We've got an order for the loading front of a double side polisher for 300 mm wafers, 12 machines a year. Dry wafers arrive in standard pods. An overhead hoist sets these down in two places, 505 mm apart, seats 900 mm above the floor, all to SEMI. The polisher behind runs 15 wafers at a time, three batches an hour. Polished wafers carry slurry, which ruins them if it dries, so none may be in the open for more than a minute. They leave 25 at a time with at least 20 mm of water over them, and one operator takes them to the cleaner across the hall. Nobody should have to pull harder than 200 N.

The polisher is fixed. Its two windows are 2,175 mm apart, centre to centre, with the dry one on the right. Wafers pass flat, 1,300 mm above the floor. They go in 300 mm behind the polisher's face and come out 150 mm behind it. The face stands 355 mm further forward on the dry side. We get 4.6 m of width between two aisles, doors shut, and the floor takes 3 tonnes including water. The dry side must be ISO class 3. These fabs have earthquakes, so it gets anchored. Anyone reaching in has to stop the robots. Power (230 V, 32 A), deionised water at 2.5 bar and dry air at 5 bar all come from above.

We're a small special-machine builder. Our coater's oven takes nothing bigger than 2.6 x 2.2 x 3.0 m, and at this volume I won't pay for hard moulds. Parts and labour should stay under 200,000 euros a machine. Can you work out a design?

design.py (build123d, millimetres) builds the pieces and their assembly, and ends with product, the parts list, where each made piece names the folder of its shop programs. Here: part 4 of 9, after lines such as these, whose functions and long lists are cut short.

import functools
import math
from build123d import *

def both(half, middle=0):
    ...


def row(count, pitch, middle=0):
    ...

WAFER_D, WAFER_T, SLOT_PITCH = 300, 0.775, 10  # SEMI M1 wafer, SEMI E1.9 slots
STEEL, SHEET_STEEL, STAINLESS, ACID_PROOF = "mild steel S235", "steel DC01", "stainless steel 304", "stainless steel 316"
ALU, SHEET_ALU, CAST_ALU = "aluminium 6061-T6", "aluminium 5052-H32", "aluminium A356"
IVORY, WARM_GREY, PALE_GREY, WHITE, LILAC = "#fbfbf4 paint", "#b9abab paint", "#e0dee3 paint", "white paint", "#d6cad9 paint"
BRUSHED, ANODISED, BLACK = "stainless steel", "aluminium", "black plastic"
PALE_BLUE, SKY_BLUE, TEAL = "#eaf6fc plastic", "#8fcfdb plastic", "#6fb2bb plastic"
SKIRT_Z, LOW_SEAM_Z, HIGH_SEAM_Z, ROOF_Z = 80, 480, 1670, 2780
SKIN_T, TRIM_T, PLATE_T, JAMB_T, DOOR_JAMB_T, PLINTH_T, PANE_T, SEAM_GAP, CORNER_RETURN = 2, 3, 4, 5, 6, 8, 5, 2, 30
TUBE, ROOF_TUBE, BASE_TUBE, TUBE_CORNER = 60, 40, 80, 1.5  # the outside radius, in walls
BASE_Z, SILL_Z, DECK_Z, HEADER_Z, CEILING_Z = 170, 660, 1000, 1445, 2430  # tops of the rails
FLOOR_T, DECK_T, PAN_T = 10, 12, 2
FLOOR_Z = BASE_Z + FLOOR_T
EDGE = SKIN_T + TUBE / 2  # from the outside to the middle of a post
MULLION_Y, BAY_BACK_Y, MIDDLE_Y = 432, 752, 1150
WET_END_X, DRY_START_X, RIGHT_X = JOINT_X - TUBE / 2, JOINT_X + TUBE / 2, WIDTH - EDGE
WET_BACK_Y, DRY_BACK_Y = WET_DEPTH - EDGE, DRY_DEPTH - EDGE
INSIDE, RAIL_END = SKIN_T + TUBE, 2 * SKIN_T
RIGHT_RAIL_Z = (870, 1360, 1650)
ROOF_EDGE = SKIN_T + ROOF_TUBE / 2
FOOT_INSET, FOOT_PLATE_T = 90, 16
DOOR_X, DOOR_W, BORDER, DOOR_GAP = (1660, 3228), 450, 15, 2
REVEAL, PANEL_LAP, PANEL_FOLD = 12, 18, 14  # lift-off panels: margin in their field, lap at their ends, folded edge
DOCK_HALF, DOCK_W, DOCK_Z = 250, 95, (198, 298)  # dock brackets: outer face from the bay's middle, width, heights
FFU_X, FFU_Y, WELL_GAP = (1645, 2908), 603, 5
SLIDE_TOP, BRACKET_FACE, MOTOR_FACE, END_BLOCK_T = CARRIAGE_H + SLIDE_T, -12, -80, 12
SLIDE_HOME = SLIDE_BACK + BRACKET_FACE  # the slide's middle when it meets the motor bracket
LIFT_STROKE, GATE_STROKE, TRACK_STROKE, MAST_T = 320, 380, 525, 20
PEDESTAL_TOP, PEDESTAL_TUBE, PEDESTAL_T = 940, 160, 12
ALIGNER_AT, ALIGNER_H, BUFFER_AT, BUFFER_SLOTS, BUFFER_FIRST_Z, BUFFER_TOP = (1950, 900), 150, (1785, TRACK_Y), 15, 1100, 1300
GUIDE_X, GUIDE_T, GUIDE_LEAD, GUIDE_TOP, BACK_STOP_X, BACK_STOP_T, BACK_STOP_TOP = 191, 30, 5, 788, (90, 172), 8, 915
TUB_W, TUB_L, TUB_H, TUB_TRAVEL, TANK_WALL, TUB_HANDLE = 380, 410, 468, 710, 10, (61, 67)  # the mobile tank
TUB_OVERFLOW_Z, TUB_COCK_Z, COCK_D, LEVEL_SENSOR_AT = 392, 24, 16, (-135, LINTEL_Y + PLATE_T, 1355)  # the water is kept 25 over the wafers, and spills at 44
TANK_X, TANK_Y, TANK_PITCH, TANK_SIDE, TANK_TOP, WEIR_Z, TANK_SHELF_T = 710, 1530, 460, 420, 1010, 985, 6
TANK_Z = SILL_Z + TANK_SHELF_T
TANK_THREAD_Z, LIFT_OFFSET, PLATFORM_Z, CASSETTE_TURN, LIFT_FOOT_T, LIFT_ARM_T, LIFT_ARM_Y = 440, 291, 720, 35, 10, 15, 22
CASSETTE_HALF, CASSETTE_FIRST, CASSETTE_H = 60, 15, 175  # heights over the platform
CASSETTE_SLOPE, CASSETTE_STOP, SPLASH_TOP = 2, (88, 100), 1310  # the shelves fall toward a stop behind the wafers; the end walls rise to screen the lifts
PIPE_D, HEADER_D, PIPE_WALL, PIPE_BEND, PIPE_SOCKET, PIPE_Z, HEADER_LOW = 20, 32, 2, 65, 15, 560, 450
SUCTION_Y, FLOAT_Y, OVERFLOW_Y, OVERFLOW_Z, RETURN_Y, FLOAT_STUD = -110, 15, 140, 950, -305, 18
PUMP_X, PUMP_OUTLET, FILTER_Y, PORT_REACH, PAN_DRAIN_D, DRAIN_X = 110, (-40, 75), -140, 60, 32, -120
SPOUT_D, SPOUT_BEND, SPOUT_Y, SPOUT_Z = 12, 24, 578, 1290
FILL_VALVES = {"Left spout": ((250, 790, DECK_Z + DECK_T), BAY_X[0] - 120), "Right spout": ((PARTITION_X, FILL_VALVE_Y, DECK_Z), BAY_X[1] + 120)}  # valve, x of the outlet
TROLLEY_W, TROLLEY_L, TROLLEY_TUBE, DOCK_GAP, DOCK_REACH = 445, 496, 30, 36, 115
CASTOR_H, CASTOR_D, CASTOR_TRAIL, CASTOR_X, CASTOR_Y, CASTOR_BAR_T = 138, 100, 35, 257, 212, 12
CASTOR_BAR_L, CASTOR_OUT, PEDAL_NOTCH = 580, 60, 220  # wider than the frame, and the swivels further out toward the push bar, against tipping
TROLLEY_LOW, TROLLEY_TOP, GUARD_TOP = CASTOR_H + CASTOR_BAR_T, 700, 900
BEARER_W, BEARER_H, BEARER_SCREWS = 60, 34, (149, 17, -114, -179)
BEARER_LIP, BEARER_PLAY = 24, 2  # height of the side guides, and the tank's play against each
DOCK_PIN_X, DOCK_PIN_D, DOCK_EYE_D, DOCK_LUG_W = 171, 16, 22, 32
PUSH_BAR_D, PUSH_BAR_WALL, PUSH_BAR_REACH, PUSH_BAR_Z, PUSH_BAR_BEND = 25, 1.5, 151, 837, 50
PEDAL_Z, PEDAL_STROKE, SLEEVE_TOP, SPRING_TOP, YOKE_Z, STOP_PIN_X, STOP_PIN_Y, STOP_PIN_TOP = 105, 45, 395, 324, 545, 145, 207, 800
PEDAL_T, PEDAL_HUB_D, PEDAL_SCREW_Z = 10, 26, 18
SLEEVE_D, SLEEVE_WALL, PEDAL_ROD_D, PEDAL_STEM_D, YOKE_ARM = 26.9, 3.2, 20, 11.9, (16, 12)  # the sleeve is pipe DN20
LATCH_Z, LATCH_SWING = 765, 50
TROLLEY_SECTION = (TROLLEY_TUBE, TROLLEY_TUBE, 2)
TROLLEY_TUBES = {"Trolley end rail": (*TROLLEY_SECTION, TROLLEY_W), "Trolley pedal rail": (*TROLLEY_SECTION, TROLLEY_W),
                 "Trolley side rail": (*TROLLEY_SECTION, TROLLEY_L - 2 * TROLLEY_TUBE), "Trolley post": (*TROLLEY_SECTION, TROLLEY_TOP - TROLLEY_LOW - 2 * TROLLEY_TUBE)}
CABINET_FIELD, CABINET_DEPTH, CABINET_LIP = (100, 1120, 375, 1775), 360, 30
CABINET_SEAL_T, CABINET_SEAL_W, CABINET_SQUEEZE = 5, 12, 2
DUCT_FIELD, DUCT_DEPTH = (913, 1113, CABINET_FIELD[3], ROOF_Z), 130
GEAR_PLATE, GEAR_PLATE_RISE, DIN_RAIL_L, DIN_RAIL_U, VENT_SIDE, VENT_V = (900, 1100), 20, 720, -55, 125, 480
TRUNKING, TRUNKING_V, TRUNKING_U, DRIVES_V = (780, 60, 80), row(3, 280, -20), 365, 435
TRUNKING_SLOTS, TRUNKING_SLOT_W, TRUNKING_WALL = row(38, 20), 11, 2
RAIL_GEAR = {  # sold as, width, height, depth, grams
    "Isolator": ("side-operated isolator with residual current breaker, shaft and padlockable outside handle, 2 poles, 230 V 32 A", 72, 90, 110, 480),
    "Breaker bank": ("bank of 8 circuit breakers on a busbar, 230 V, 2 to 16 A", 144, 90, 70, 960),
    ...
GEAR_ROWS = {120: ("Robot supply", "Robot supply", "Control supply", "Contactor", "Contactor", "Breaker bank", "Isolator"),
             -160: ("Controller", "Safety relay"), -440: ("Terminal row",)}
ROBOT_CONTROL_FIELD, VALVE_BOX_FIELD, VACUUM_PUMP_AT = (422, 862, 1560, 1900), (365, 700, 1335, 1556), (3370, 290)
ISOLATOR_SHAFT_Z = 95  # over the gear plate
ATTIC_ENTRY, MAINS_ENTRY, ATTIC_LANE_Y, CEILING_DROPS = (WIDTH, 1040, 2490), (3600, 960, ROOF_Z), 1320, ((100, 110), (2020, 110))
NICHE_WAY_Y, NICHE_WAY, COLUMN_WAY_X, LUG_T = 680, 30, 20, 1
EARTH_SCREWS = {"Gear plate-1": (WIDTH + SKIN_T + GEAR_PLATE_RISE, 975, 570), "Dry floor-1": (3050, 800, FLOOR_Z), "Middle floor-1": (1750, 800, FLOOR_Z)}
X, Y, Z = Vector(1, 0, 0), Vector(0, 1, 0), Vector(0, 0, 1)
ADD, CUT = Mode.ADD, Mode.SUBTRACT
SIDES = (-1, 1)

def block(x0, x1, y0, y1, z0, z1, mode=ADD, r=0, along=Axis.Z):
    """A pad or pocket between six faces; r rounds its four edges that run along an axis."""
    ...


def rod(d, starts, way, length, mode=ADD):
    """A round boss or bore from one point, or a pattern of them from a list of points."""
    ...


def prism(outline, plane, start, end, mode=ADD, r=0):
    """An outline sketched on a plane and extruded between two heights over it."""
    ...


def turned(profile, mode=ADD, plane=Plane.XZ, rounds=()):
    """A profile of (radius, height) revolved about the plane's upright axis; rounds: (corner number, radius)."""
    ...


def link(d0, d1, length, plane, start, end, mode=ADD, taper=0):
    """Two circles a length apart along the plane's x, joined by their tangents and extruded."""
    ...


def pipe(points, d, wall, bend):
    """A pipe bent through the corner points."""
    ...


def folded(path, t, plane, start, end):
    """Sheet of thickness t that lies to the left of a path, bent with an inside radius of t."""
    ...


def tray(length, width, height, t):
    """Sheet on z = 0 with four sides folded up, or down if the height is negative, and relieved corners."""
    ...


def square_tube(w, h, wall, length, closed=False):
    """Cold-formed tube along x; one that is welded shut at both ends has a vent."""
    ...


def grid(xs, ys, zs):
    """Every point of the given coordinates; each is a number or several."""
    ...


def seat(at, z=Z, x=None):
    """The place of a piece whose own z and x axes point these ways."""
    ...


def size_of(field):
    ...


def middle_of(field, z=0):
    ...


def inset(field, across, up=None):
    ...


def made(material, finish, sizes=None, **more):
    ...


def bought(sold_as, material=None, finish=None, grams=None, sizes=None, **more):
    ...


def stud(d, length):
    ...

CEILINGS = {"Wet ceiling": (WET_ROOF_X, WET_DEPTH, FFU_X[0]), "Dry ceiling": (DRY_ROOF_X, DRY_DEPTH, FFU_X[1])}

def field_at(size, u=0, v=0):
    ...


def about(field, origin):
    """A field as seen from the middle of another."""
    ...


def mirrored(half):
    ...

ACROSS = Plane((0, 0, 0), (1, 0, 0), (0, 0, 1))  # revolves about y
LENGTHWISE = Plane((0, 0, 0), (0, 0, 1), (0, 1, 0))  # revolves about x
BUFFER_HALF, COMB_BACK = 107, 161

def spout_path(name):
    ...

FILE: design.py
@made("stainless steel 316L", BRUSHED, FILL_VALVES)
def make_spout(name):  # tops up the mobile tank of a bay
    with BuildPart() as p:
        pipe(spout_path(name), SPOUT_D, 1, SPOUT_BEND)
    return p.part


HOUSING_W, HOUSING_DEPTH = TANK_WALL + 0.2, 2  # routed grooves and rebates locate the plates for welding
HOUSING_FLOOR = TANK_WALL - HOUSING_DEPTH
TANK_L, TANK_H = TANK_PITCH + TANK_SIDE, TANK_TOP - TANK_Z - HOUSING_FLOOR
TANK_CROSS_X = {"Tank end": (TANK_L - TANK_WALL) / 2, "Tank weir": (TANK_PITCH - TANK_SIDE + TANK_WALL) / 2}
TUB_WALL_H = TUB_H - 2 * HOUSING_FLOOR
TANK_PLATES = {"Tub bottom": (TUB_W, TUB_L), "Tub front": (TUB_W, TUB_WALL_H), "Tub back": (TUB_W, TUB_WALL_H), "Tub side": (TUB_L - 2 * HOUSING_FLOOR, TUB_WALL_H),
               "Tank bottom": (TANK_L, TANK_SIDE + 60), "Tank side": (TANK_L, TANK_H), "Tank end": (TANK_SIDE - 2 * HOUSING_FLOOR, TANK_H + SPLASH_TOP - TANK_TOP),
               "Tank weir": (TANK_SIDE - 2 * HOUSING_FLOOR, WEIR_Z - TANK_Z - HOUSING_FLOOR)}


def housings(w, h, xs, ys=(), z=HOUSING_FLOOR):
    """Grooves across a plate at each x, h long, and along it at each y, w long; at an edge they are rebates."""
    for x in xs:
        block(*both(HOUSING_W / 2, x), *both(h / 2), z, z + HOUSING_DEPTH, CUT)
    for y in ys:
        block(*both(w / 2), *both(HOUSING_W / 2, y), z, z + HOUSING_DEPTH, CUT)


def wall_middles(outside):
    return both((outside - TANK_WALL) / 2)


@made("PP", lambda name: TEAL if name.startswith("Tub") else "white plastic", TANK_PLATES)
def make_tank_plate(name):
    w, h = TANK_PLATES[name]
    with BuildPart() as p:
        with BuildSketch():
            Rectangle(w, h)
            if name == "Tank bottom":  # two inlets; the gutter's suction and overflow
                with GridLocations(TANK_PITCH, 0, 2, 1):
                    Circle(HEADER_D / 2, mode=CUT)
                with Locations((0, SUCTION_Y), (0, OVERFLOW_Y)):
                    Circle(PIPE_D / 2, mode=CUT)
            if name == "Tank end":  # the lift arm runs in this slot, and its legs cover it
                with Locations((LIFT_ARM_Y, h / 2)):
                    RectangleRounded(LIFT_ARM_T + 6, 2 * (SPLASH_TOP - TANK_TOP), 5, mode=CUT)
            if name == "Tub back":  # overflow and drain cock
                with Locations(*grid(0, (TUB_OVERFLOW_Z - TUB_H / 2, TUB_COCK_Z - TUB_H / 2), 0)):
                    Circle(COCK_D / 2, mode=CUT)
            if name == "Tank weir":  # notches spread the overflow
                with Locations((0, h / 2)), GridLocations(40, 0, 9, 1):
                    Circle(8, mode=CUT)
        extrude(amount=TANK_WALL)
        if name in ("Tub bottom", "Tub front", "Tub back"):
            housings(w, h, wall_middles(TUB_W), wall_middles(TUB_L) if name == "Tub bottom" else ())
        cross_walls = [x for half in TANK_CROSS_X.values() for x in both(half)]
        if name == "Tank bottom":
            housings(w, TANK_SIDE, cross_walls, wall_middles(TANK_SIDE))
        if name == "Tank side":
            housings(w, h, cross_walls)
    return p.part


@made("PP", "#fbfbf0 plastic")
def make_tub_rim():
    with BuildPart() as p:
        block(*field_at((TUB_W, TUB_L)), 0, TANK_WALL)
        block(*inset(field_at((TUB_W, TUB_L)), 25), 0, TANK_WALL, CUT, r=10)
        housings(TUB_W, TUB_L, wall_middles(TUB_W), wall_middles(TUB_L), 0)
    return p.part


TUB_SLOTS, TUB_SLOT_W, TUB_SLOT_DEPTH, TUB_COMB_L, TUB_COMB_T, TUB_COMB_LEAN = 25, 1, 9, 270, 20, 30
TUB_FLARE, TUB_FLARE_DEPTH = 60, 7  # the mouth catches a wafer that comes 4 off; in the slot's root its top leans by 1.2 at most
TUB_COMB_FACE = WAFER_D / 2 - TUB_SLOT_DEPTH


def tub_comb_section():
    """About the wafers' axis; its edges are bevelled to meet the tank's wall and floor."""
    wall, sin, cos = TUB_W / 2 - TANK_WALL, math.sin(math.radians(TUB_COMB_LEAN)), math.cos(math.radians(TUB_COMB_LEAN))
    faces = TUB_COMB_FACE, TUB_COMB_FACE + TUB_COMB_T
    return [((wall - r * cos) / sin, -r) for r in faces[::-1]] + [((r * sin - wall) / cos, -r) for r in faces]


@made("PP", "white plastic")
def make_tub_comb():
    """One side of the slotted vee in which the wafers stand."""
    with BuildPart() as p:
        prism(tub_comb_section(), Plane.XZ, *both(TUB_COMB_L / 2))
        half = TUB_SLOT_W / 2
        with BuildSketch(Plane.YZ), GridLocations(SLOT_PITCH, 0, TUB_SLOTS, 1):
            Polygon(*mirrored([(half, -WAFER_D / 2), (half, -TUB_COMB_FACE - TUB_FLARE_DEPTH), (half + TUB_FLARE_DEPTH * math.tan(math.radians(TUB_FLARE / 2)), -TUB_COMB_FACE)]), align=None)
        extrude(amount=TUB_W / 2, both=True, mode=CUT)
    return p.part


@made("PP", BLACK)
def make_tub_handle():
    """Welded on, so that nothing pierces the wall under water."""
    with BuildPart() as p:
        block(-45, 45, -30, 0, -8, 8)
        fillet(p.edges().filter_by(Axis.Z).group_by(Axis.Y)[0], 12)
        block(-33, 33, -20, 10, -8, 8, CUT, r=5)
    return p.part


# ---------------------------------------------------------------- receiving tanks and cassette lifts
@made(STAINLESS, BRUSHED)
def make_tank_shelf():
    with BuildPart() as p:
        block(*both(TANK_PITCH / 2 + LIFT_OFFSET + 2 * MAST_T), MIDDLE_Y - 25 - TANK_Y, WET_BACK_Y + 25 - TANK_Y, 0, TANK_SHELF_T, r=5)
        rod(70, grid(both(TANK_PITCH / 2), 0, 0) + grid(0, (SUCTION_Y, FLOAT_Y, OVERFLOW_Y), 0), Z, TANK_SHELF_T, CUT)
    return p.part


@made("PP", "white plastic")
def make_diffuser():
    with BuildPart() as p:
        block(-150, 150, -150, 150, 0, 15, r=10)
        block(-138, 138, -138, 138, 0, 10, CUT, r=10)
        rod(4, grid(row(6, 48), row(6, 48), 0), Z, 15, CUT)
    return p.part


LIFT_SLIDE_Z = TANK_Z + TANK_THREAD_Z - SLIDE_HOME - LIFT_STROKE


@made(ACID_PROOF, BRUSHED)
def make_lift_foot():
    with BuildPart() as p:
        block(-48, 48, -14, LIFT_ARM_Y + 16, 0, LIFT_FOOT_T, r=5)
    return p.part


@made(ACID_PROOF, BRUSHED)
def make_lift_arm():
    """From its foot up over the rim and down under the cassette, so that no shaft passes the tank's wall; x from the tank's middle."""
    face, wall, over, low = SLIDE_TOP + LIFT_FOOT_T - LIFT_OFFSET, -TANK_SIDE / 2, TANK_TOP + 8, LIFT_SLIDE_Z - 40
    with BuildPart() as p:
        prism([(face, low), (wall - 5, low), (wall - 5, over), (wall + 21, over), (wall + 21, PLATFORM_Z - 20), (55, PLATFORM_Z - 20), (55, PLATFORM_Z), (wall + 43, PLATFORM_Z),
               (wall + 43, over + 24), (face, over + 24)], Plane.XZ, *both(LIFT_ARM_T / 2), r=8)
    return p.part


@made("PP", "white plastic")
def make_cassette_platform():
    with BuildPart() as p:
        block(*both(CASSETTE_HALF), *both(COMB_BACK), 0, TANK_WALL)
        rod(60, grid(0, both(95), 0), Z, TANK_WALL, CUT)
        housings(2 * CASSETTE_HALF, 2 * COMB_BACK, (), wall_middles(2 * COMB_BACK))
    return p.part


CASSETTE_COMBS = ("Cassette comb", "Mirrored cassette comb")


@made("PP", "white plastic", CASSETTE_COMBS)
def make_cassette_comb(name):
    """The wet robot slides the wafers in from +x, down the shelves and against the ridge at the far end."""
    root, (near, far), top = WAFER_D / 2 + 1, CASSETTE_STOP, CASSETTE_H + HOUSING_DEPTH
    fall = CASSETTE_HALF * math.tan(math.radians(CASSETTE_SLOPE))
    with BuildPart() as p:
        block(-far, CASSETTE_HALF, root, COMB_BACK, 0, top)
        block(-far, -near, math.sqrt(WAFER_D ** 2 / 4 - near ** 2), root, 0, top)
        for k in range(BUFFER_SLOTS):
            z = CASSETTE_FIRST + HOUSING_DEPTH + k * SLOT_PITCH
            prism([(side * CASSETTE_HALF, z + side * fall - under) for side, under in ((-1, 3), (1, 3), (1, 0), (-1, 0))], Plane.XZ, -root, 12 - root)
        if name.startswith("Mirrored"):
            mirror(about=Plane.XZ, mode=Mode.REPLACE)
    return p.part


# Fresh water joins the filtered return in the header, rises through both diffusers and spills over the weirs into the gutter.
# The pump draws from the gutter; what is too much leaves by the overflow pipe and the pan's drain.
TANK_FLOOR, INLET_X = TANK_Z + TANK_WALL, TANK_PITCH / 2
BRANCH_START, RETURN_X = 9, PUMP_X - PUMP_OUTLET[0]
PIPES = {  # diameter, corner points
    "Feed header": (HEADER_D, [(-INLET_X, 0, TANK_FLOOR), (-INLET_X, 0, HEADER_LOW), (INLET_X, 0, HEADER_LOW), (INLET_X, 0, TANK_FLOOR)]),
    "Branch pipe": (PIPE_D, [(0, BRANCH_START, 0), (0, PIPE_SOCKET - FILTER_Y - PORT_REACH, 0)]),
    "Suction pipe": (PIPE_D, [(0, SUCTION_Y, TANK_FLOOR), (0, SUCTION_Y, PIPE_Z), (PUMP_X + PIPE_SOCKET, SUCTION_Y, PIPE_Z)]),
    "Return pipe": (PIPE_D, [(RETURN_X, SUCTION_Y - PUMP_OUTLET[1] + PIPE_SOCKET, PIPE_Z), (RETURN_X, RETURN_Y, PIPE_Z), (-INLET_X, RETURN_Y, PIPE_Z),
                             (-INLET_X, FILTER_Y - PORT_REACH + PIPE_SOCKET, PIPE_Z)]),
    "Overflow pipe": (PIPE_D, [(0, OVERFLOW_Y, BASE_Z - 20), (0, OVERFLOW_Y, OVERFLOW_Z)])}
HANG, HANG_T = SILL_Z - PIPE_Z, 5


@made("PP", "#d9d6c8 plastic", PIPES)
def make_water_pipe(name):
    d, points = PIPES[name]
    with BuildPart() as p:
        pipe(points, d, PIPE_WALL, PIPE_BEND)
        if name == "Feed header":
            rod(PIPE_D, (-INLET_X, -HEADER_D, PIPE_Z), Y, 2 * HEADER_D, CUT)
            rod(COCK_D, (DRAIN_X, 0, HEADER_LOW), -Z, HEADER_D, CUT)
    return p.part


@made(STAINLESS, BRUSHED)
def make_pan_drain():
    with BuildPart() as p:
        pipe([(0, 0, -60), (0, 0, 0)], PAN_DRAIN_D, PAN_T, 0)
    return p.part


def pipe_port(mouth, way, depth):
    """A union with a fusion socket for the pipe, and its passage."""
    rod(30, mouth, way, depth)
    rod(40, mouth, way, 18)
    rod(PIPE_D, mouth, way, PIPE_SOCKET, CUT)
    rod(PIPE_D - 2 * PIPE_WALL, mouth, way, depth, CUT)


@bought("magnet drive centrifugal pump, PP, 20 L/min at 0.5 bar, unions with fusion sockets 20, 230 V 65 W", "PP", "dark grey plastic", 3400)
def make_water_pump():
    x, y = PUMP_OUTLET
    with BuildPart() as p:
        turned([(0, -24), (48, -24), (48, -62), (38, -62), (38, -92), (45, -92), (45, -230), (0, -230)], plane=LENGTHWISE, rounds=[(1, 8), (6, 10)])
        block(-190, -110, -25, 25, 30, HANG)
        block(-190, -110, -20, 20, 46, HANG - HANG_T, CUT)
        block(-190, -110, -62, 62, HANG - HANG_T, HANG, r=6)
        block(-200, -150, -22, 22, -66, -35, r=4)  # terminal box
        pipe_port((0, 0, 0), -X, 32)
        pipe_port((x, y, 0), -Y, 40)
        rod(80, (x - 10, 0, 0), X, 20, CUT)
    return p.part


@bought("filter housing 10 inch with a valve in its head that shuts inlet and outlet, bracket, drain plug and 0.2 micron cartridge, PP, unions with fusion sockets 20, 6 bar", "PP", "#3f74b5 plastic", 1500)
def make_water_filter():
    with BuildPart() as p:
        turned([(0, -280), (42, -280), (48, -50), (56, -50), (56, -24), (40, -24), (40, 26), (0, 26)], rounds=[(1, 20), (6, 8)])
        block(-3, 3, -30, 30, 26, HANG)
        block(-75, 75, -30, 30, HANG - HANG_T, HANG, r=6)
        for side in SIDES:
            pipe_port((0, side * PORT_REACH, 0), -side * Y, 32)
        turned([(0, -270), (34, -270), (40, -40), (32, -30), (32, 16), (0, 16)], CUT, rounds=[(1, 12)])
    return p.part


@bought("air-operated T diaphragm valve DN15, PP, spring to close, stroke limiter set to 4 L/min, run for tube 12, fusion union 20", "PP", "#9d9aa8 plastic", 480)
def make_inlet_valve():
    with BuildPart() as p:
        block(-26, 26, -26, 26, -24, 24, r=5)
        turned([(0, -24), (36, -24), (36, -82), (18, -82), (18, -96), (0, -96)], rounds=[(2, 8)])
        block(-3, 3, -26, 26, 24, HANG)
        block(-75, 75, -26, 26, HANG - HANG_T, HANG, r=6)
        rod(24, (-46, 0, 0), X, 92)
        pipe_port((0, -PORT_REACH, 0), Y, PORT_REACH)
        rod(8, (-46, 0, 0), X, 92, CUT)
    return p.part


@bought("float switch M10 with M8 plug, PP, stem 150, reed contact 24 V 0.5 A", "PP", "white plastic", 30, threads=stud(10, FLOAT_STUD))
def make_float_switch():
    with BuildPart() as p:
        turned([(0, -FLOAT_STUD), (5, -FLOAT_STUD), (5, 0), (10, 0), (10, 6), (4, 6), (4, 115), (12.5, 115), (12.5, 140), (4, 140), (4, 146), (7, 146), (7, 150), (0, 150)])
    return p.part


@bought("lock nut M10, PP", "PP", "white plastic", 1, threads=[{"male": False, "d": 10, "pitch": 1.5, "from": [0, 0, 0], "to": [0, 0, -7]}])
def make_float_nut():
    with BuildPart() as p:
        with BuildSketch():
            RegularPolygon(8.5, 6, major_radius=False)
            Circle(5, mode=CUT)
        extrude(amount=-7)
    return p.part


@bought("optical leak sensor on an adhesive foot, trips at 5 mm of water, 24 V 20 mA", "PVC", "#d8b02a plastic", 35)
def make_leak_sensor():
    with BuildPart() as p:
        block(-18, 18, -14, 14, 0, 20, r=5)
        block(-10, 10, -14, 14, 0, 5, CUT)
    return p.part


# ---------------------------------------------------------------- trolley and docks
PEDAL_ROD_Y = (TROLLEY_TUBE - TROLLEY_L) / 2
SLEEVE_Z = TROLLEY_LOW + TROLLEY_TUBE
DOCK_H, DOCK_T = DOCK_Z[1] - DOCK_Z[0], 12
DOCK_FACE = SKIN_T - DOCK_T

DOCK_EYE_Y, YOKE_HALF = STOP_PIN_Y - DOCK_GAP - TROLLEY_L / 2, DOCK_PIN_X + TROLLEY_TUBE / 2


@made(ALU, WHITE)
def make_dock_bracket():
    with BuildPart() as p:
        block(-DOCK_W, 0, DOCK_FACE, SKIN_T, *both(DOCK_H / 2))
        block(-DOCK_T, 0, -DOCK_REACH, SKIN_T, *both(DOCK_H / 2))
        block(-DOCK_W, DOCK_LUG_W - DOCK_W, DOCK_EYE_Y - DOCK_LUG_W / 2, SKIN_T, *both(DOCK_H / 2))
        rod(DOCK_EYE_D, (DOCK_PIN_X - DOCK_HALF, DOCK_EYE_Y, -DOCK_H / 2), Z, DOCK_H, CUT)
    return p.part


@made("HDPE", "white plastic")
def make_dock_guide():
    face = TROLLEY_W / 2 + 2.5 - DOCK_HALF
    with BuildPart() as p:
        prism([(-DOCK_T, DOCK_FACE), (face, DOCK_FACE), (face, 35 - DOCK_REACH), (-DOCK_T - 3, -DOCK_REACH), (-DOCK_T, -DOCK_REACH)], Plane.XY, *both(DOCK_H / 2))
    return p.part


@bought("rubber buffer 28 x 26 with stud M8", "rubber EPDM", "black rubber", 24, threads=[{"male": True, "d": 8, "pitch": 1.25, "from": [0, 0, 0], "to": [0, 10, 0]}])
def make_dock_buffer():
    with BuildPart() as p:
        turned([(0, 10), (4, 10), (4, 0), (14, 0), (14, 10 - DOCK_GAP), (0, 10 - DOCK_GAP)], plane=ACROSS, rounds=[(4, 4)])
    return p.part


@made(STAINLESS, "#b0adca paint", TROLLEY_TUBES)
def make_trolley_tube(name):
    with BuildPart() as p:
        square_tube(*TROLLEY_TUBES[name], closed=name.endswith(("side rail", "post")))
        if "pedal" in name:
            rod(12.2, (TROLLEY_W / 2, 0, -TROLLEY_TUBE), Z, 2 * TROLLEY_TUBE, CUT)
    return p.part


@made(STAINLESS, BRUSHED, ["Front castor bar", "Rear castor bar"])
def make_castor_bar(name):
    half = TROLLEY_L / 2 - CASTOR_Y
    with BuildPart() as p:
        block(*both(CASTOR_BAR_L / 2), -half - CASTOR_OUT * name.startswith("Front"), half, 0, CASTOR_BAR_T, r=4)
        if name.startswith("Front"):  # the notch leaves room for the foot on the pedal
            block(*both(PEDAL_NOTCH / 2), -half - 2 * CASTOR_OUT, -half, 0, CASTOR_BAR_T, CUT, r=10)
            rod(13, (0, PEDAL_ROD_Y + CASTOR_Y, 0), Z, CASTOR_BAR_T, CUT)
    return p.part


CASTORS = {"Fixed": "stainless fixed castor, wheel 100 with polyurethane tread, height 138, 100 kg",
           "Swivel": "stainless swivel castor with brake and stem M12, wheel 100 with polyurethane tread, height 138, 100 kg"}


def castor_part(part, material, finish, grams):
    return bought(lambda name: CASTORS[name.split()[0]], material, finish, grams, [f"{kind} castor {part}" for kind in CASTORS])


@castor_part("fork", STAINLESS, "grey steel", 330)
def make_castor_fork(name):
    trail, top = (CASTOR_TRAIL, CASTOR_H - 12) if name.startswith("Swivel") else (0, CASTOR_H)
    with BuildPart() as p:
        prism([(-34, top), (34, top), (34, top - 18), (12 - trail, CASTOR_D / 2 - 12), (-12 - trail, CASTOR_D / 2 - 12), (-34 - trail / 3, top - 18)], Plane.YZ, -23, 23, r=4)
        block(-20, 20, -100, 100, 0, top - 4, CUT)
        rod(12, (-26, -trail, CASTOR_D / 2), X, 52)
        if trail:
            turned([(0, top), (10, top), (10, top + 4), (20, top + 4), (20, top + 8), (0, top + 8)])
            folded([(-108, top - 20), (-70, top - 20), (-50, top - 4), (-30, top - 4)], 3, Plane.YZ, -19, 19)  # brake pedal
        else:
            block(-32, 32, -34, 34, top - 4, top, r=6)
    return p.part


@castor_part("wheel", "PA6", "white plastic", 230)
def make_castor_wheel(name):
    r = CASTOR_D / 2
    half = [(6.05, 19.8), (13, 19.8), (13, 10), (r - 14, 10), (r - 14, 16), (r, 16)]
    with BuildPart() as p:
        turned(half + [(u, -v) for u, v in half[::-1]], plane=LENGTHWISE, rounds=[(5, 7), (6, 7)])
    return p.part


@bought(CASTORS["Swivel"], STAINLESS, "grey steel", 190, threads=[{"male": True, "d": 12, "pitch": 1.75, "from": [0, 0, 0], "to": [0, 0, 15]}])
def make_castor_stem():
    with BuildPart() as p:
        turned([(0, 15), (6, 15), (6, 0), (22, 0), (30, -5), (30, -11.9), (10.1, -11.9), (10.1, -8.1), (20.1, -8.1), (20.1, -3.95), (0, -3.95)])
    return p.part


@made(STAINLESS, "#c6bdca paint")
def make_trolley_tray():
    with BuildPart() as p:
        tray(TROLLEY_W, TROLLEY_L, GUARD_TOP - TROLLEY_TOP, SKIN_T)
        block(*both(TROLLEY_W / 2), TROLLEY_L / 2 - 3, TROLLEY_L / 2, 25, GUARD_TOP, CUT)  # open toward the bay
        rod(20.5, grid(both(STOP_PIN_X), STOP_PIN_Y, 0), Z, SKIN_T, CUT)
        rod(12, (0, -TROLLEY_L / 2, LATCH_Z - TROLLEY_TOP), Y, SKIN_T, CUT)
    return p.part


@made("HDPE", "white plastic")
def make_trolley_bearer():
    """A ledge under the tank and a guide with a lead-in beside it; turned over, it fits the other side."""
    with BuildPart() as p:
        face, end, nose = TUB_W / 2 + BEARER_PLAY - (TROLLEY_W - BEARER_W) / 2 + SKIN_T, TROLLEY_L / 2 - 6, BEARER_LIP + 4
        block(*both(BEARER_W / 2), -end, end, *both(BEARER_H / 2))
        prism([(face, -end), (BEARER_W / 2, -end), (BEARER_W / 2, end), (face + 2 * GUIDE_LEAD, end), (face, end - 8 * GUIDE_LEAD)], Plane.XY, *both(BEARER_H / 2 + BEARER_LIP))
        for side in SIDES:
            top = side * (BEARER_H / 2 + BEARER_LIP)
            prism([(end, top), (end - nose, top), (end, top - side * nose)], Plane.YZ, *both(BEARER_W / 2), CUT)
    return p.part


def push_bar_path():
    x, rise = (TROLLEY_W - TROLLEY_TUBE) / 2, PUSH_BAR_Z - TROLLEY_TOP + TROLLEY_TUBE / 2
    half = [(x, 0, 0), (x, -PUSH_BAR_REACH, 0), (x, -PUSH_BAR_REACH, rise)]
    return half + [(-u, v, w) for u, v, w in half[::-1]]


@made(STAINLESS, "white paint")
def make_push_bar():
    with BuildPart() as p:
        pipe(push_bar_path(), PUSH_BAR_D, PUSH_BAR_WALL, PUSH_BAR_BEND)
    return p.part


@made(STAINLESS, BRUSHED)
def make_pedal_sleeve():
    with BuildPart() as p:
        rod(SLEEVE_D, (0, 0, 0), Z, SLEEVE_TOP - SLEEVE_Z)
        Hole(SLEEVE_D / 2 - SLEEVE_WALL)
    return p.part


SPRING_WIRE, SPRING_D, SPRING_COILS = 2, 15, 24


@bought("stainless compression spring, wire 2, outside 17, 24 coils, free length 185", "stainless steel 302", BRUSHED, 28)
def make_pedal_spring():
    height = SPRING_TOP - SLEEVE_Z - SPRING_WIRE
    with BuildPart() as p:
        with BuildLine():
            coil = Helix(height / SPRING_COILS, height, SPRING_D / 2, (0, 0, SPRING_WIRE / 2))
        with BuildSketch(Plane(coil @ 0, z_dir=coil % 0)):
            Circle(SPRING_WIRE / 2)
        sweep(path=coil, is_frenet=True)
    return p.part


@made("stainless steel 17-4PH", BRUSHED)
def make_pedal_rod():
    with BuildPart() as p:
        turned([(0, PEDAL_Z), (PEDAL_STEM_D / 2, PEDAL_Z), (PEDAL_STEM_D / 2, SPRING_TOP), (PEDAL_ROD_D / 2, SPRING_TOP), (PEDAL_ROD_D / 2, YOKE_Z - 6), (0, YOKE_Z - 6)])
    return p.part


@made(ALU, ANODISED)
def make_pedal():
    with BuildPart() as p:
        block(-20, 20, -135, 16, 0, PEDAL_T, r=8)
        block(*field_at((PEDAL_HUB_D, PEDAL_HUB_D)), 0, CASTOR_H - PEDAL_Z, r=8)
        Hole(6)
    return p.part


@made(STAINLESS, BRUSHED)
def make_yoke_arm():
    with BuildPart() as p:
        block(*both(YOKE_ARM[0] / 2), PEDAL_ROD_Y - PEDAL_ROD_D / 2, STOP_PIN_Y - TROLLEY_TUBE / 2, *both(YOKE_ARM[1] / 2))
    return p.part


@made(STAINLESS, BRUSHED)
def make_yoke_gusset():
    drop = SLEEVE_TOP + PEDAL_STROKE - YOKE_Z + 6
    with BuildPart() as p:
        prism([(0, 0), (0, drop), (8, drop), (85, -6), (85, 0)], Plane.YZ, -2, 2)
    return p.part


@made(STAINLESS, BRUSHED)
def make_yoke_bar():
    with BuildPart() as p:
        square_tube(*TROLLEY_SECTION, 2 * YOKE_HALF)
    return p.part


@made(STAINLESS, BRUSHED)
def make_stop_pin():
    top = STOP_PIN_TOP - YOKE_Z - TROLLEY_TUBE / 2
    with BuildPart() as p:
        turned([(0, 0), (10, 0), (10, top), (0, top)], rounds=[(2, 5)])
    return p.part


@made(STAINLESS, BRUSHED)
def make_dock_pin():
    """It drops into the dock's eye as the stop pins go down, so the trolley is locked for as long as the tank lies over them."""
    length = YOKE_Z - TROLLEY_TUBE / 2 - DOCK_Z[1] - 5
    with BuildPart() as p:
        turned([(0, 0), (DOCK_PIN_D / 2, 0), (DOCK_PIN_D / 2, length), (0, length)], rounds=[(2, 5)])
    return p.part


LEVER_LATCH = "lever latch with key cylinder, cam and friction brake, 50 degrees"


def sector(r, first, last, z0, z1, mode=ADD):
    prism([(0, 0), *[(r * math.cos(math.radians(a)), r * math.sin(math.radians(a))) for a in range(first, last + 1, 10)]], Plane.XY, z0, z1, mode)


@bought(LEVER_LATCH, "zinc die casting", "black paint", 110)
def make_latch_housing():
    with BuildPart() as p:
        block(-32, 32, -16, 16, 0, 10, r=6)
        rod(10.1, (0, 0, 0), Z, 10, CUT)
        sector(13, -10, LATCH_SWING + 10, 2.95, 7.05, CUT)
    return p.part


@bought(LEVER_LATCH, STAINLESS, BRUSHED, 110)
def make_latch_lever():
    with BuildPart() as p:
        rod(10, (0, 0, -22), Z, 44)
        sector(12, -10, 10, 3, 7)
        link(16, 10, 78, Plane.XY, 16, 22)
        link(16, 12, 94, Plane.XY, -22, -19)
        prism([(2.5, -19), (-9, -19), (-9, -21.5), (-5, -21.5)], Plane.YZ, 30, 102, CUT)  # the cam's lead-in draws a door onto its seal
        rod(14, (0, 0, 16), Z, 9)
        block(-4, 4, -1, 1, 15, 25, CUT)  # keyway
    return p.part


# ---------------------------------------------------------------- cabinet and supplies
CABINET = about(CABINET_FIELD, CABINET_FIELD)
CABINET_LEAF = inset(CABINET, CABINET_LIP + DOOR_GAP, SKIN_T + DOOR_GAP)
DUCT_U = middle_of(about(DUCT_FIELD, CABINET_FIELD))[0]


@made(SHEET_STEEL, LILAC)
def make_cabinet_shell():
    half, top = CABINET[1], CABINET[3] - SKIN_T
    with BuildPart() as p:
        folded(mirrored([(CABINET_LIP - half, CABINET_DEPTH), (-half, CABINET_DEPTH), (-half, 0)]), SKIN_T, Plane.XZ, -top, top)
        for v in both(VENT_V):
            block(half - SKIN_T, half, *both(VENT_SIDE / 2, v), *both(VENT_SIDE / 2, CABINET_DEPTH * 2 / 3), CUT)
    return p.part


@made(SHEET_STEEL, IVORY, ("Cabinet bottom", "Cabinet end"))
def make_cabinet_end(name):
    with BuildPart() as p:
        block(*CABINET[:2], *both(SKIN_T / 2), 0, CABINET_DEPTH, r=2 * SKIN_T, along=Axis.Y)
        if name == "Cabinet end":
            block(*both(80, DUCT_U), -SKIN_T, SKIN_T, 30, DUCT_DEPTH - 15, CUT, r=10, along=Axis.Y)  # cables from the duct
    return p.part


CABINET_MOUTH = inset(CABINET_LEAF, CABINET_SEAL_W - DOOR_GAP)


@made(SHEET_STEEL, LILAC)
def make_cabinet_jamb():
    """The door's rim presses the seal onto its face, and the latch's cam bears on its back."""
    with BuildPart() as p:
        block(*inset(CABINET, SKIN_T), -SKIN_T, 0)
        block(*CABINET_MOUTH, -SKIN_T, 0, CUT, r=6)
    return p.part


@made("foam", "black rubber")
def make_cabinet_seal():
    with BuildPart() as p:
        block(*inset(CABINET_MOUTH, -CABINET_SEAL_W), 0, CABINET_SEAL_T, r=3)
        block(*CABINET_MOUTH, 0, CABINET_SEAL_T, CUT, r=6)
    return p.part


@made(SHEET_STEEL, LILAC)
def make_cabinet_door():
    with BuildPart() as p:
        tray(*size_of(CABINET_LEAF), -PANEL_FOLD, SKIN_T)
        rod(12, (CABINET_LEAF[0] + 80, 0, 0), -Z, SKIN_T, CUT)
    return p.part


@made(SHEET_STEEL, IVORY)
def make_cable_duct():
    w, h = size_of(DUCT_FIELD)
    with BuildPart() as p:
        tray(w, h, -DUCT_DEPTH, SKIN_T)
        block(-80, 80, -h / 2, SKIN_T - h / 2, 30 - DUCT_DEPTH, -15, CUT, r=10, along=Axis.Y)
    return p.part


@made(STEEL, LILAC)
def make_gear_plate():
    """Coated with the shell, but for the lands of the rails, the drives and the earth lug."""
    with BuildPart() as p:
        tray(*GEAR_PLATE, -GEAR_PLATE_RISE, PLATE_T)
    return p.part


@bought("top hat rail 35 x 7.5 to IEC 60715, 760 long", "galvanised steel", "zinc steel", 300)
def make_hat_rail():
    with BuildPart() as p:
        prism(mirrored([(13.5, 0), (13.5, 6.5), (17.5, 6.5), (17.5, 7.5), (12.5, 7.5), (12.5, 1)]), Plane.YZ, *both(DIN_RAIL_L / 2 + 20))
    return p.part


@bought(lambda name: RAIL_GEAR[name][0], "PC-ABS", "light grey plastic", lambda name: RAIL_GEAR[name][4], RAIL_GEAR)
def make_rail_gear(name):
    _, w, h, depth, _ = RAIL_GEAR[name]
    with BuildPart() as p:
        block(*field_at((w, h)), 4, 0.7 * depth)
        block(*field_at((w, h - 36)), 4, depth)
        prism(mirrored([(17.6, 4), (16.9, 6.5), (17.6, 6.5), (17.6, 7.5)]), Plane.YZ, -w, w, CUT)
        if name == "Isolator":  # the shaft's seat, with its stops at on and off
            with BuildPart(mode=Mode.PRIVATE) as socket:
                rod(8.1, (0, 0, 0), -Z, 30.05)
                sector(11, -10, 100, -6.05, 0)
            add(ISOLATOR_SIDE * socket.part, mode=CUT)
    return p.part


def rail_places(names):
    """The middles of units that are spread evenly along a rail."""
    widths = [RAIL_GEAR[name][1] for name in names]
    gap = (DIN_RAIL_L - sum(widths)) / len(names)
    return [DIN_RAIL_U + sum(widths[:k]) + (k + 0.5) * gap + (widths[k] - DIN_RAIL_L) / 2 for k in range(len(names))]


ISOLATOR_SIDE = seat((RAIL_GEAR["Isolator"][1] / 2, 0, ISOLATOR_SHAFT_Z), X)
ISOLATOR_AT = next((rail_places(names)[-1], v, 0) for v, names in GEAR_ROWS.items() if "Isolator" in names)
ISOLATOR_REACH = CABINET[1] - ISOLATOR_AT[0] - ISOLATOR_SIDE.position.X  # to the outside of the cabinet's rear wall


@bought(RAIL_GEAR["Isolator"][0], "steel and plastics", "#c0181e plastic", 160)
def make_isolator_handle():
    wall = ISOLATOR_REACH
    with BuildPart() as p:
        turned([(0, -30), (4, -30), (4, wall - 12), (11, wall - 12), (11, wall + 0.5), (32, wall + 0.5), (32, wall + 10), (0, wall + 10)])
        sector(10, -10, 10, -6, 0)
        block(-34, 34, -7, 7, wall + 10, wall + 34, r=5)
        rod(8, (-22, -7, wall + 22), Y, 14, CUT)  # for the padlock
    return p.part


@bought("self-adhesive slotted wiring duct 60 x 80 with its lid, 780 long", "PVC", "grey plastic", 560, ("Wiring duct", "Riser duct"))
def make_wiring_duct(name):
    length, width, depth = TRUNKING
    with BuildPart() as p:
        block(*field_at((length, width)), 0, depth)
        block(*inset(field_at((length, width)), 0, TRUNKING_WALL), TRUNKING_WALL, depth - TRUNKING_WALL, CUT)
        with Locations(*grid(TRUNKING_SLOTS, 0, depth / 2)):
            Box(TRUNKING_SLOT_W, width, depth - 16, mode=CUT)
        for v in TRUNKING_V if name == "Riser duct" else ():  # its fingers are broken out where the others meet it
            block(*both(width / 2, v - TRUNKING_V[1]), 0, width, 8, depth - 8, CUT)
    return p.part


GROMMETS = {"Large grommet": 80, "Small grommet": 32}


@bought(lambda name: f"open push-in grommet for a hole of {GROMMETS[name]}", "rubber EPDM", "black rubber", lambda name: GROMMETS[name] // 4, GROMMETS)
def make_grommet(name):
    r = GROMMETS[name] / 2
    with BuildPart() as p:
        turned([(r - 3, 3), (r - 3, -9), (r - 1, -9), (r + 0.2, -6), (r + 0.2, 0), (r + 5, 0), (r + 5, 3)], rounds=[(0, 2), (6, 2)])
    return p.part


@bought("snap-in cable gland for a hole of 25, cable 9 to 13", "PA6", "light grey plastic", 18)
def make_mains_gland():
    with BuildPart() as p:
        turned([(6, 2), (6, -32), (9, -32), (12, -26), (12, -8), (13, -SKIN_T), (12.4, -SKIN_T), (12.4, 0), (16, 0), (15, 2)])
    return p.part


@bought("servo drive for four axes of 100 W, safe torque off, 230 V", "aluminium and plastics", "dark grey plastic", 2600)
def make_servo_drive():
    with BuildPart() as p:
        block(-55, 55, -105, 105, 0, 3, r=4)
        block(-55, 55, -84, 84, 0, 170)
    return p.part


VENTS = {"Filter fan": ("snap-in filter fan 150 x 150, 55 m3/h, 24 V 6 W", 60, 520), "Outlet filter": ("snap-in outlet filter 150 x 150", 20, 220)}


@bought(lambda name: VENTS[name][0], "ABS", "light grey plastic", lambda name: VENTS[name][2], VENTS)
def make_vent(name):
    half = VENT_SIDE / 2 - 0.2
    with BuildPart() as p:
        block(-75, 75, -75, 75, 0, 8, r=6)
        block(-half, half, -half, half, -VENTS[name][1], 0, r=4)
        for side in SIDES:
            prism([(side * half, -SKIN_T), (side * (half + 0.8), -SKIN_T), (side * half, -8)], Plane.YZ, -15, 15)
        for v in row(9, 14):
            block(-62, 62, v - 4, v + 4, 2, 8, CUT)
    return p.part


@bought("motion controller for three robots, with electronic fuses of 9 A for each six-axis arm and 3 A for the dry arm, wall box 440 x 340 x 213, 24 V 60 W", "painted steel sheet", LILAC, 14000)
def make_robot_controller():
    field = field_at(size_of(ROBOT_CONTROL_FIELD))
    with BuildPart() as p:
        block(*field, 0, 117)
        block(*inset(field, 2), 0, 120)
        block(*field, 120, 213)
        block(*both(field[1] + 22), *both(25, RIGHT_RAIL_Z[2] - middle_of(ROBOT_CONTROL_FIELD)[1]), 0, 3)
    return p.part


@bought("valve terminal in a housing: filter regulator with pressure switch, grip regulator, three vacuum switches and 16 solenoid valves for air and vacuum, field bus, 24 V 16 W", "aluminium and plastics", "white plastic", 4800)
def make_valve_terminal():
    field = field_at(size_of(VALVE_BOX_FIELD))
    with BuildPart() as p:
        block(*field, 0, 70, r=25)
        block(*both(field[1] + 22), *both(12, RIGHT_RAIL_Z[1] + 15 - middle_of(VALVE_BOX_FIELD)[1]), 0, 3)
    return p.part


@bought("oil-free diaphragm vacuum pump, 30 L/min, -85 kPa, 230 V 90 W", "aluminium and steel", PALE_GREY, 3600)
def make_vacuum_pump():
    with BuildPart() as p:
        block(-70, 40, -60, 60, 0, 5, r=6)
        block(-60, 30, -35, 35, 0, 90, r=6)
        turned([(0, -100), (48, -100), (48, -30), (55, -30), (55, 20), (38, 24), (38, 60), (20, 64), (20, 80), (9, 80), (9, 100), (16, 100), (16, 122), (0, 122)],
               plane=LENGTHWISE.shift_origin((0, 0, 110)), rounds=[(1, 12)])
        block(-30, 20, -34, 34, 110, 180, r=8)
    return p.part


# ---------------------------------------------------------------- layout: places, fastenings, joints and order of assembly
def member(site, name, start, way, come=Z, turn=0, **joins):
    """A frame tube that runs from a point one way; turn rolls it about its length."""
    return site.put(name, seat(start, Z if way.Z == 0 else -Y, way) * Rot(turn, 0, 0), come, **joins)


def fit_grommet(site, size, at, out, layers):
    """A cable way through the sheets {copy: thickness}, with a grommet in the first."""
    for k, copy in enumerate(layers):
        site.hole(copy, "clear", GROMMETS[f"{size} grommet"] + 4 * k, Vector(at) - out * sum(list(layers.values())[:k]), -out, layers[copy])
    site.put(f"{size} grommet", seat(at, out), out, press=next(iter(layers)))


def fit_earth_screw(site, plate, out, nut=None):
    """It stands off the bare metal by the ring lug under its head."""
    FRAME["earth", plate], = site.bolt(6, [EARTH_SCREWS[plate]], -out, {}, nut or plate, 9, -LUG_T, "Button")


def fit_feet(site, feet, rails):
    under = BASE_Z - BASE_TUBE - FOOT_PLATE_T
    for (x, y, turn), rail in zip(feet, rails):
        site.hole(site.put("Foot plate", Pos(x, y, under) * Rot(0, 0, turn), -Z, weld=rail), "tapped", 16, (x, y, under), Z, FOOT_PLATE_T)
    for x, y, _ in feet:
        site.put("Anchor foot" if y > MIDDLE_Y else "Levelling foot", (x, y, 0), -Z)


def fit_ring(site, kind, x0, crosses, depth, z, posts=None):
    """A front and a rear rail with cross members between them, welded onto the posts that stand under them."""
    under = lambda test: [post for at, post in (posts or {}).items() if test(*at)]
    ends = (EDGE, depth - EDGE)
    rails = [member(site, f"{kind} rail", (x0, y, z), X, weld=under(lambda u, v: v == y)) for y in ends[:1]]
    cross = lambda x: f"{kind.replace('base', 'joint') if x in (WET_END_X, DRY_START_X) else kind} cross"
    ties = {x: member(site, cross(x), (x, INSIDE, z), Y, weld=rails + under(lambda u, v: u == x and v not in ends)) for x in crosses}
    rails.append(member(site, f"{kind} rail", (x0, ends[1], z), X, weld=list(ties.values()) + under(lambda u, v: v == ends[1])))
    return rails, ties


def fit_attic(site, kind, xs, depth, rails):
    stubs = {(x, y): member(site, "Roof stub", (x, y, CEILING_Z), Z, weld=rail) for x in xs for y, rail in zip((ROOF_EDGE, depth - ROOF_EDGE), rails)}
    FRAME[kind, "ceiling"] = site.put(f"{kind} ceiling", (CEILINGS[f"{kind} ceiling"][2], FFU_Y, CEILING_Z), weld=rails)
    for at in CEILING_DROPS if kind == "Wet" else ():
        fit_grommet(site, "Small", (*at, CEILING_Z + SKIN_T), Z, {FRAME[kind, "ceiling"]: SKIN_T})
    for turn in (0, 180):
        site.put("Fan well", Pos(CEILINGS[f"{kind} ceiling"][2], FFU_Y, (CEILING_Z + ROOF_Z) / 2) * Rot(0, turn, 0), weld=FRAME[kind, "ceiling"])
    for x in xs:
        FRAME["roof", x] = member(site, f"{kind} roof rail", (x, RAIL_END, ROOF_Z - ROOF_EDGE), Y, weld=[stub for at, stub in stubs.items() if at[0] == x])
    FRAME.update({("stub", *at): stub for at, stub in stubs.items()})


FRAME = {}  # the members that other pieces are screwed to


def fit_pedestal(site, name, floor):
    column = site.put("Pedestal column", Pos(0, 0, FLOOR_Z) * Rot(0, 0, 180), weld=floor)
    FRAME[name] = site.put(name, (0, 0, PEDESTAL_TOP - PEDESTAL_T), weld=column)
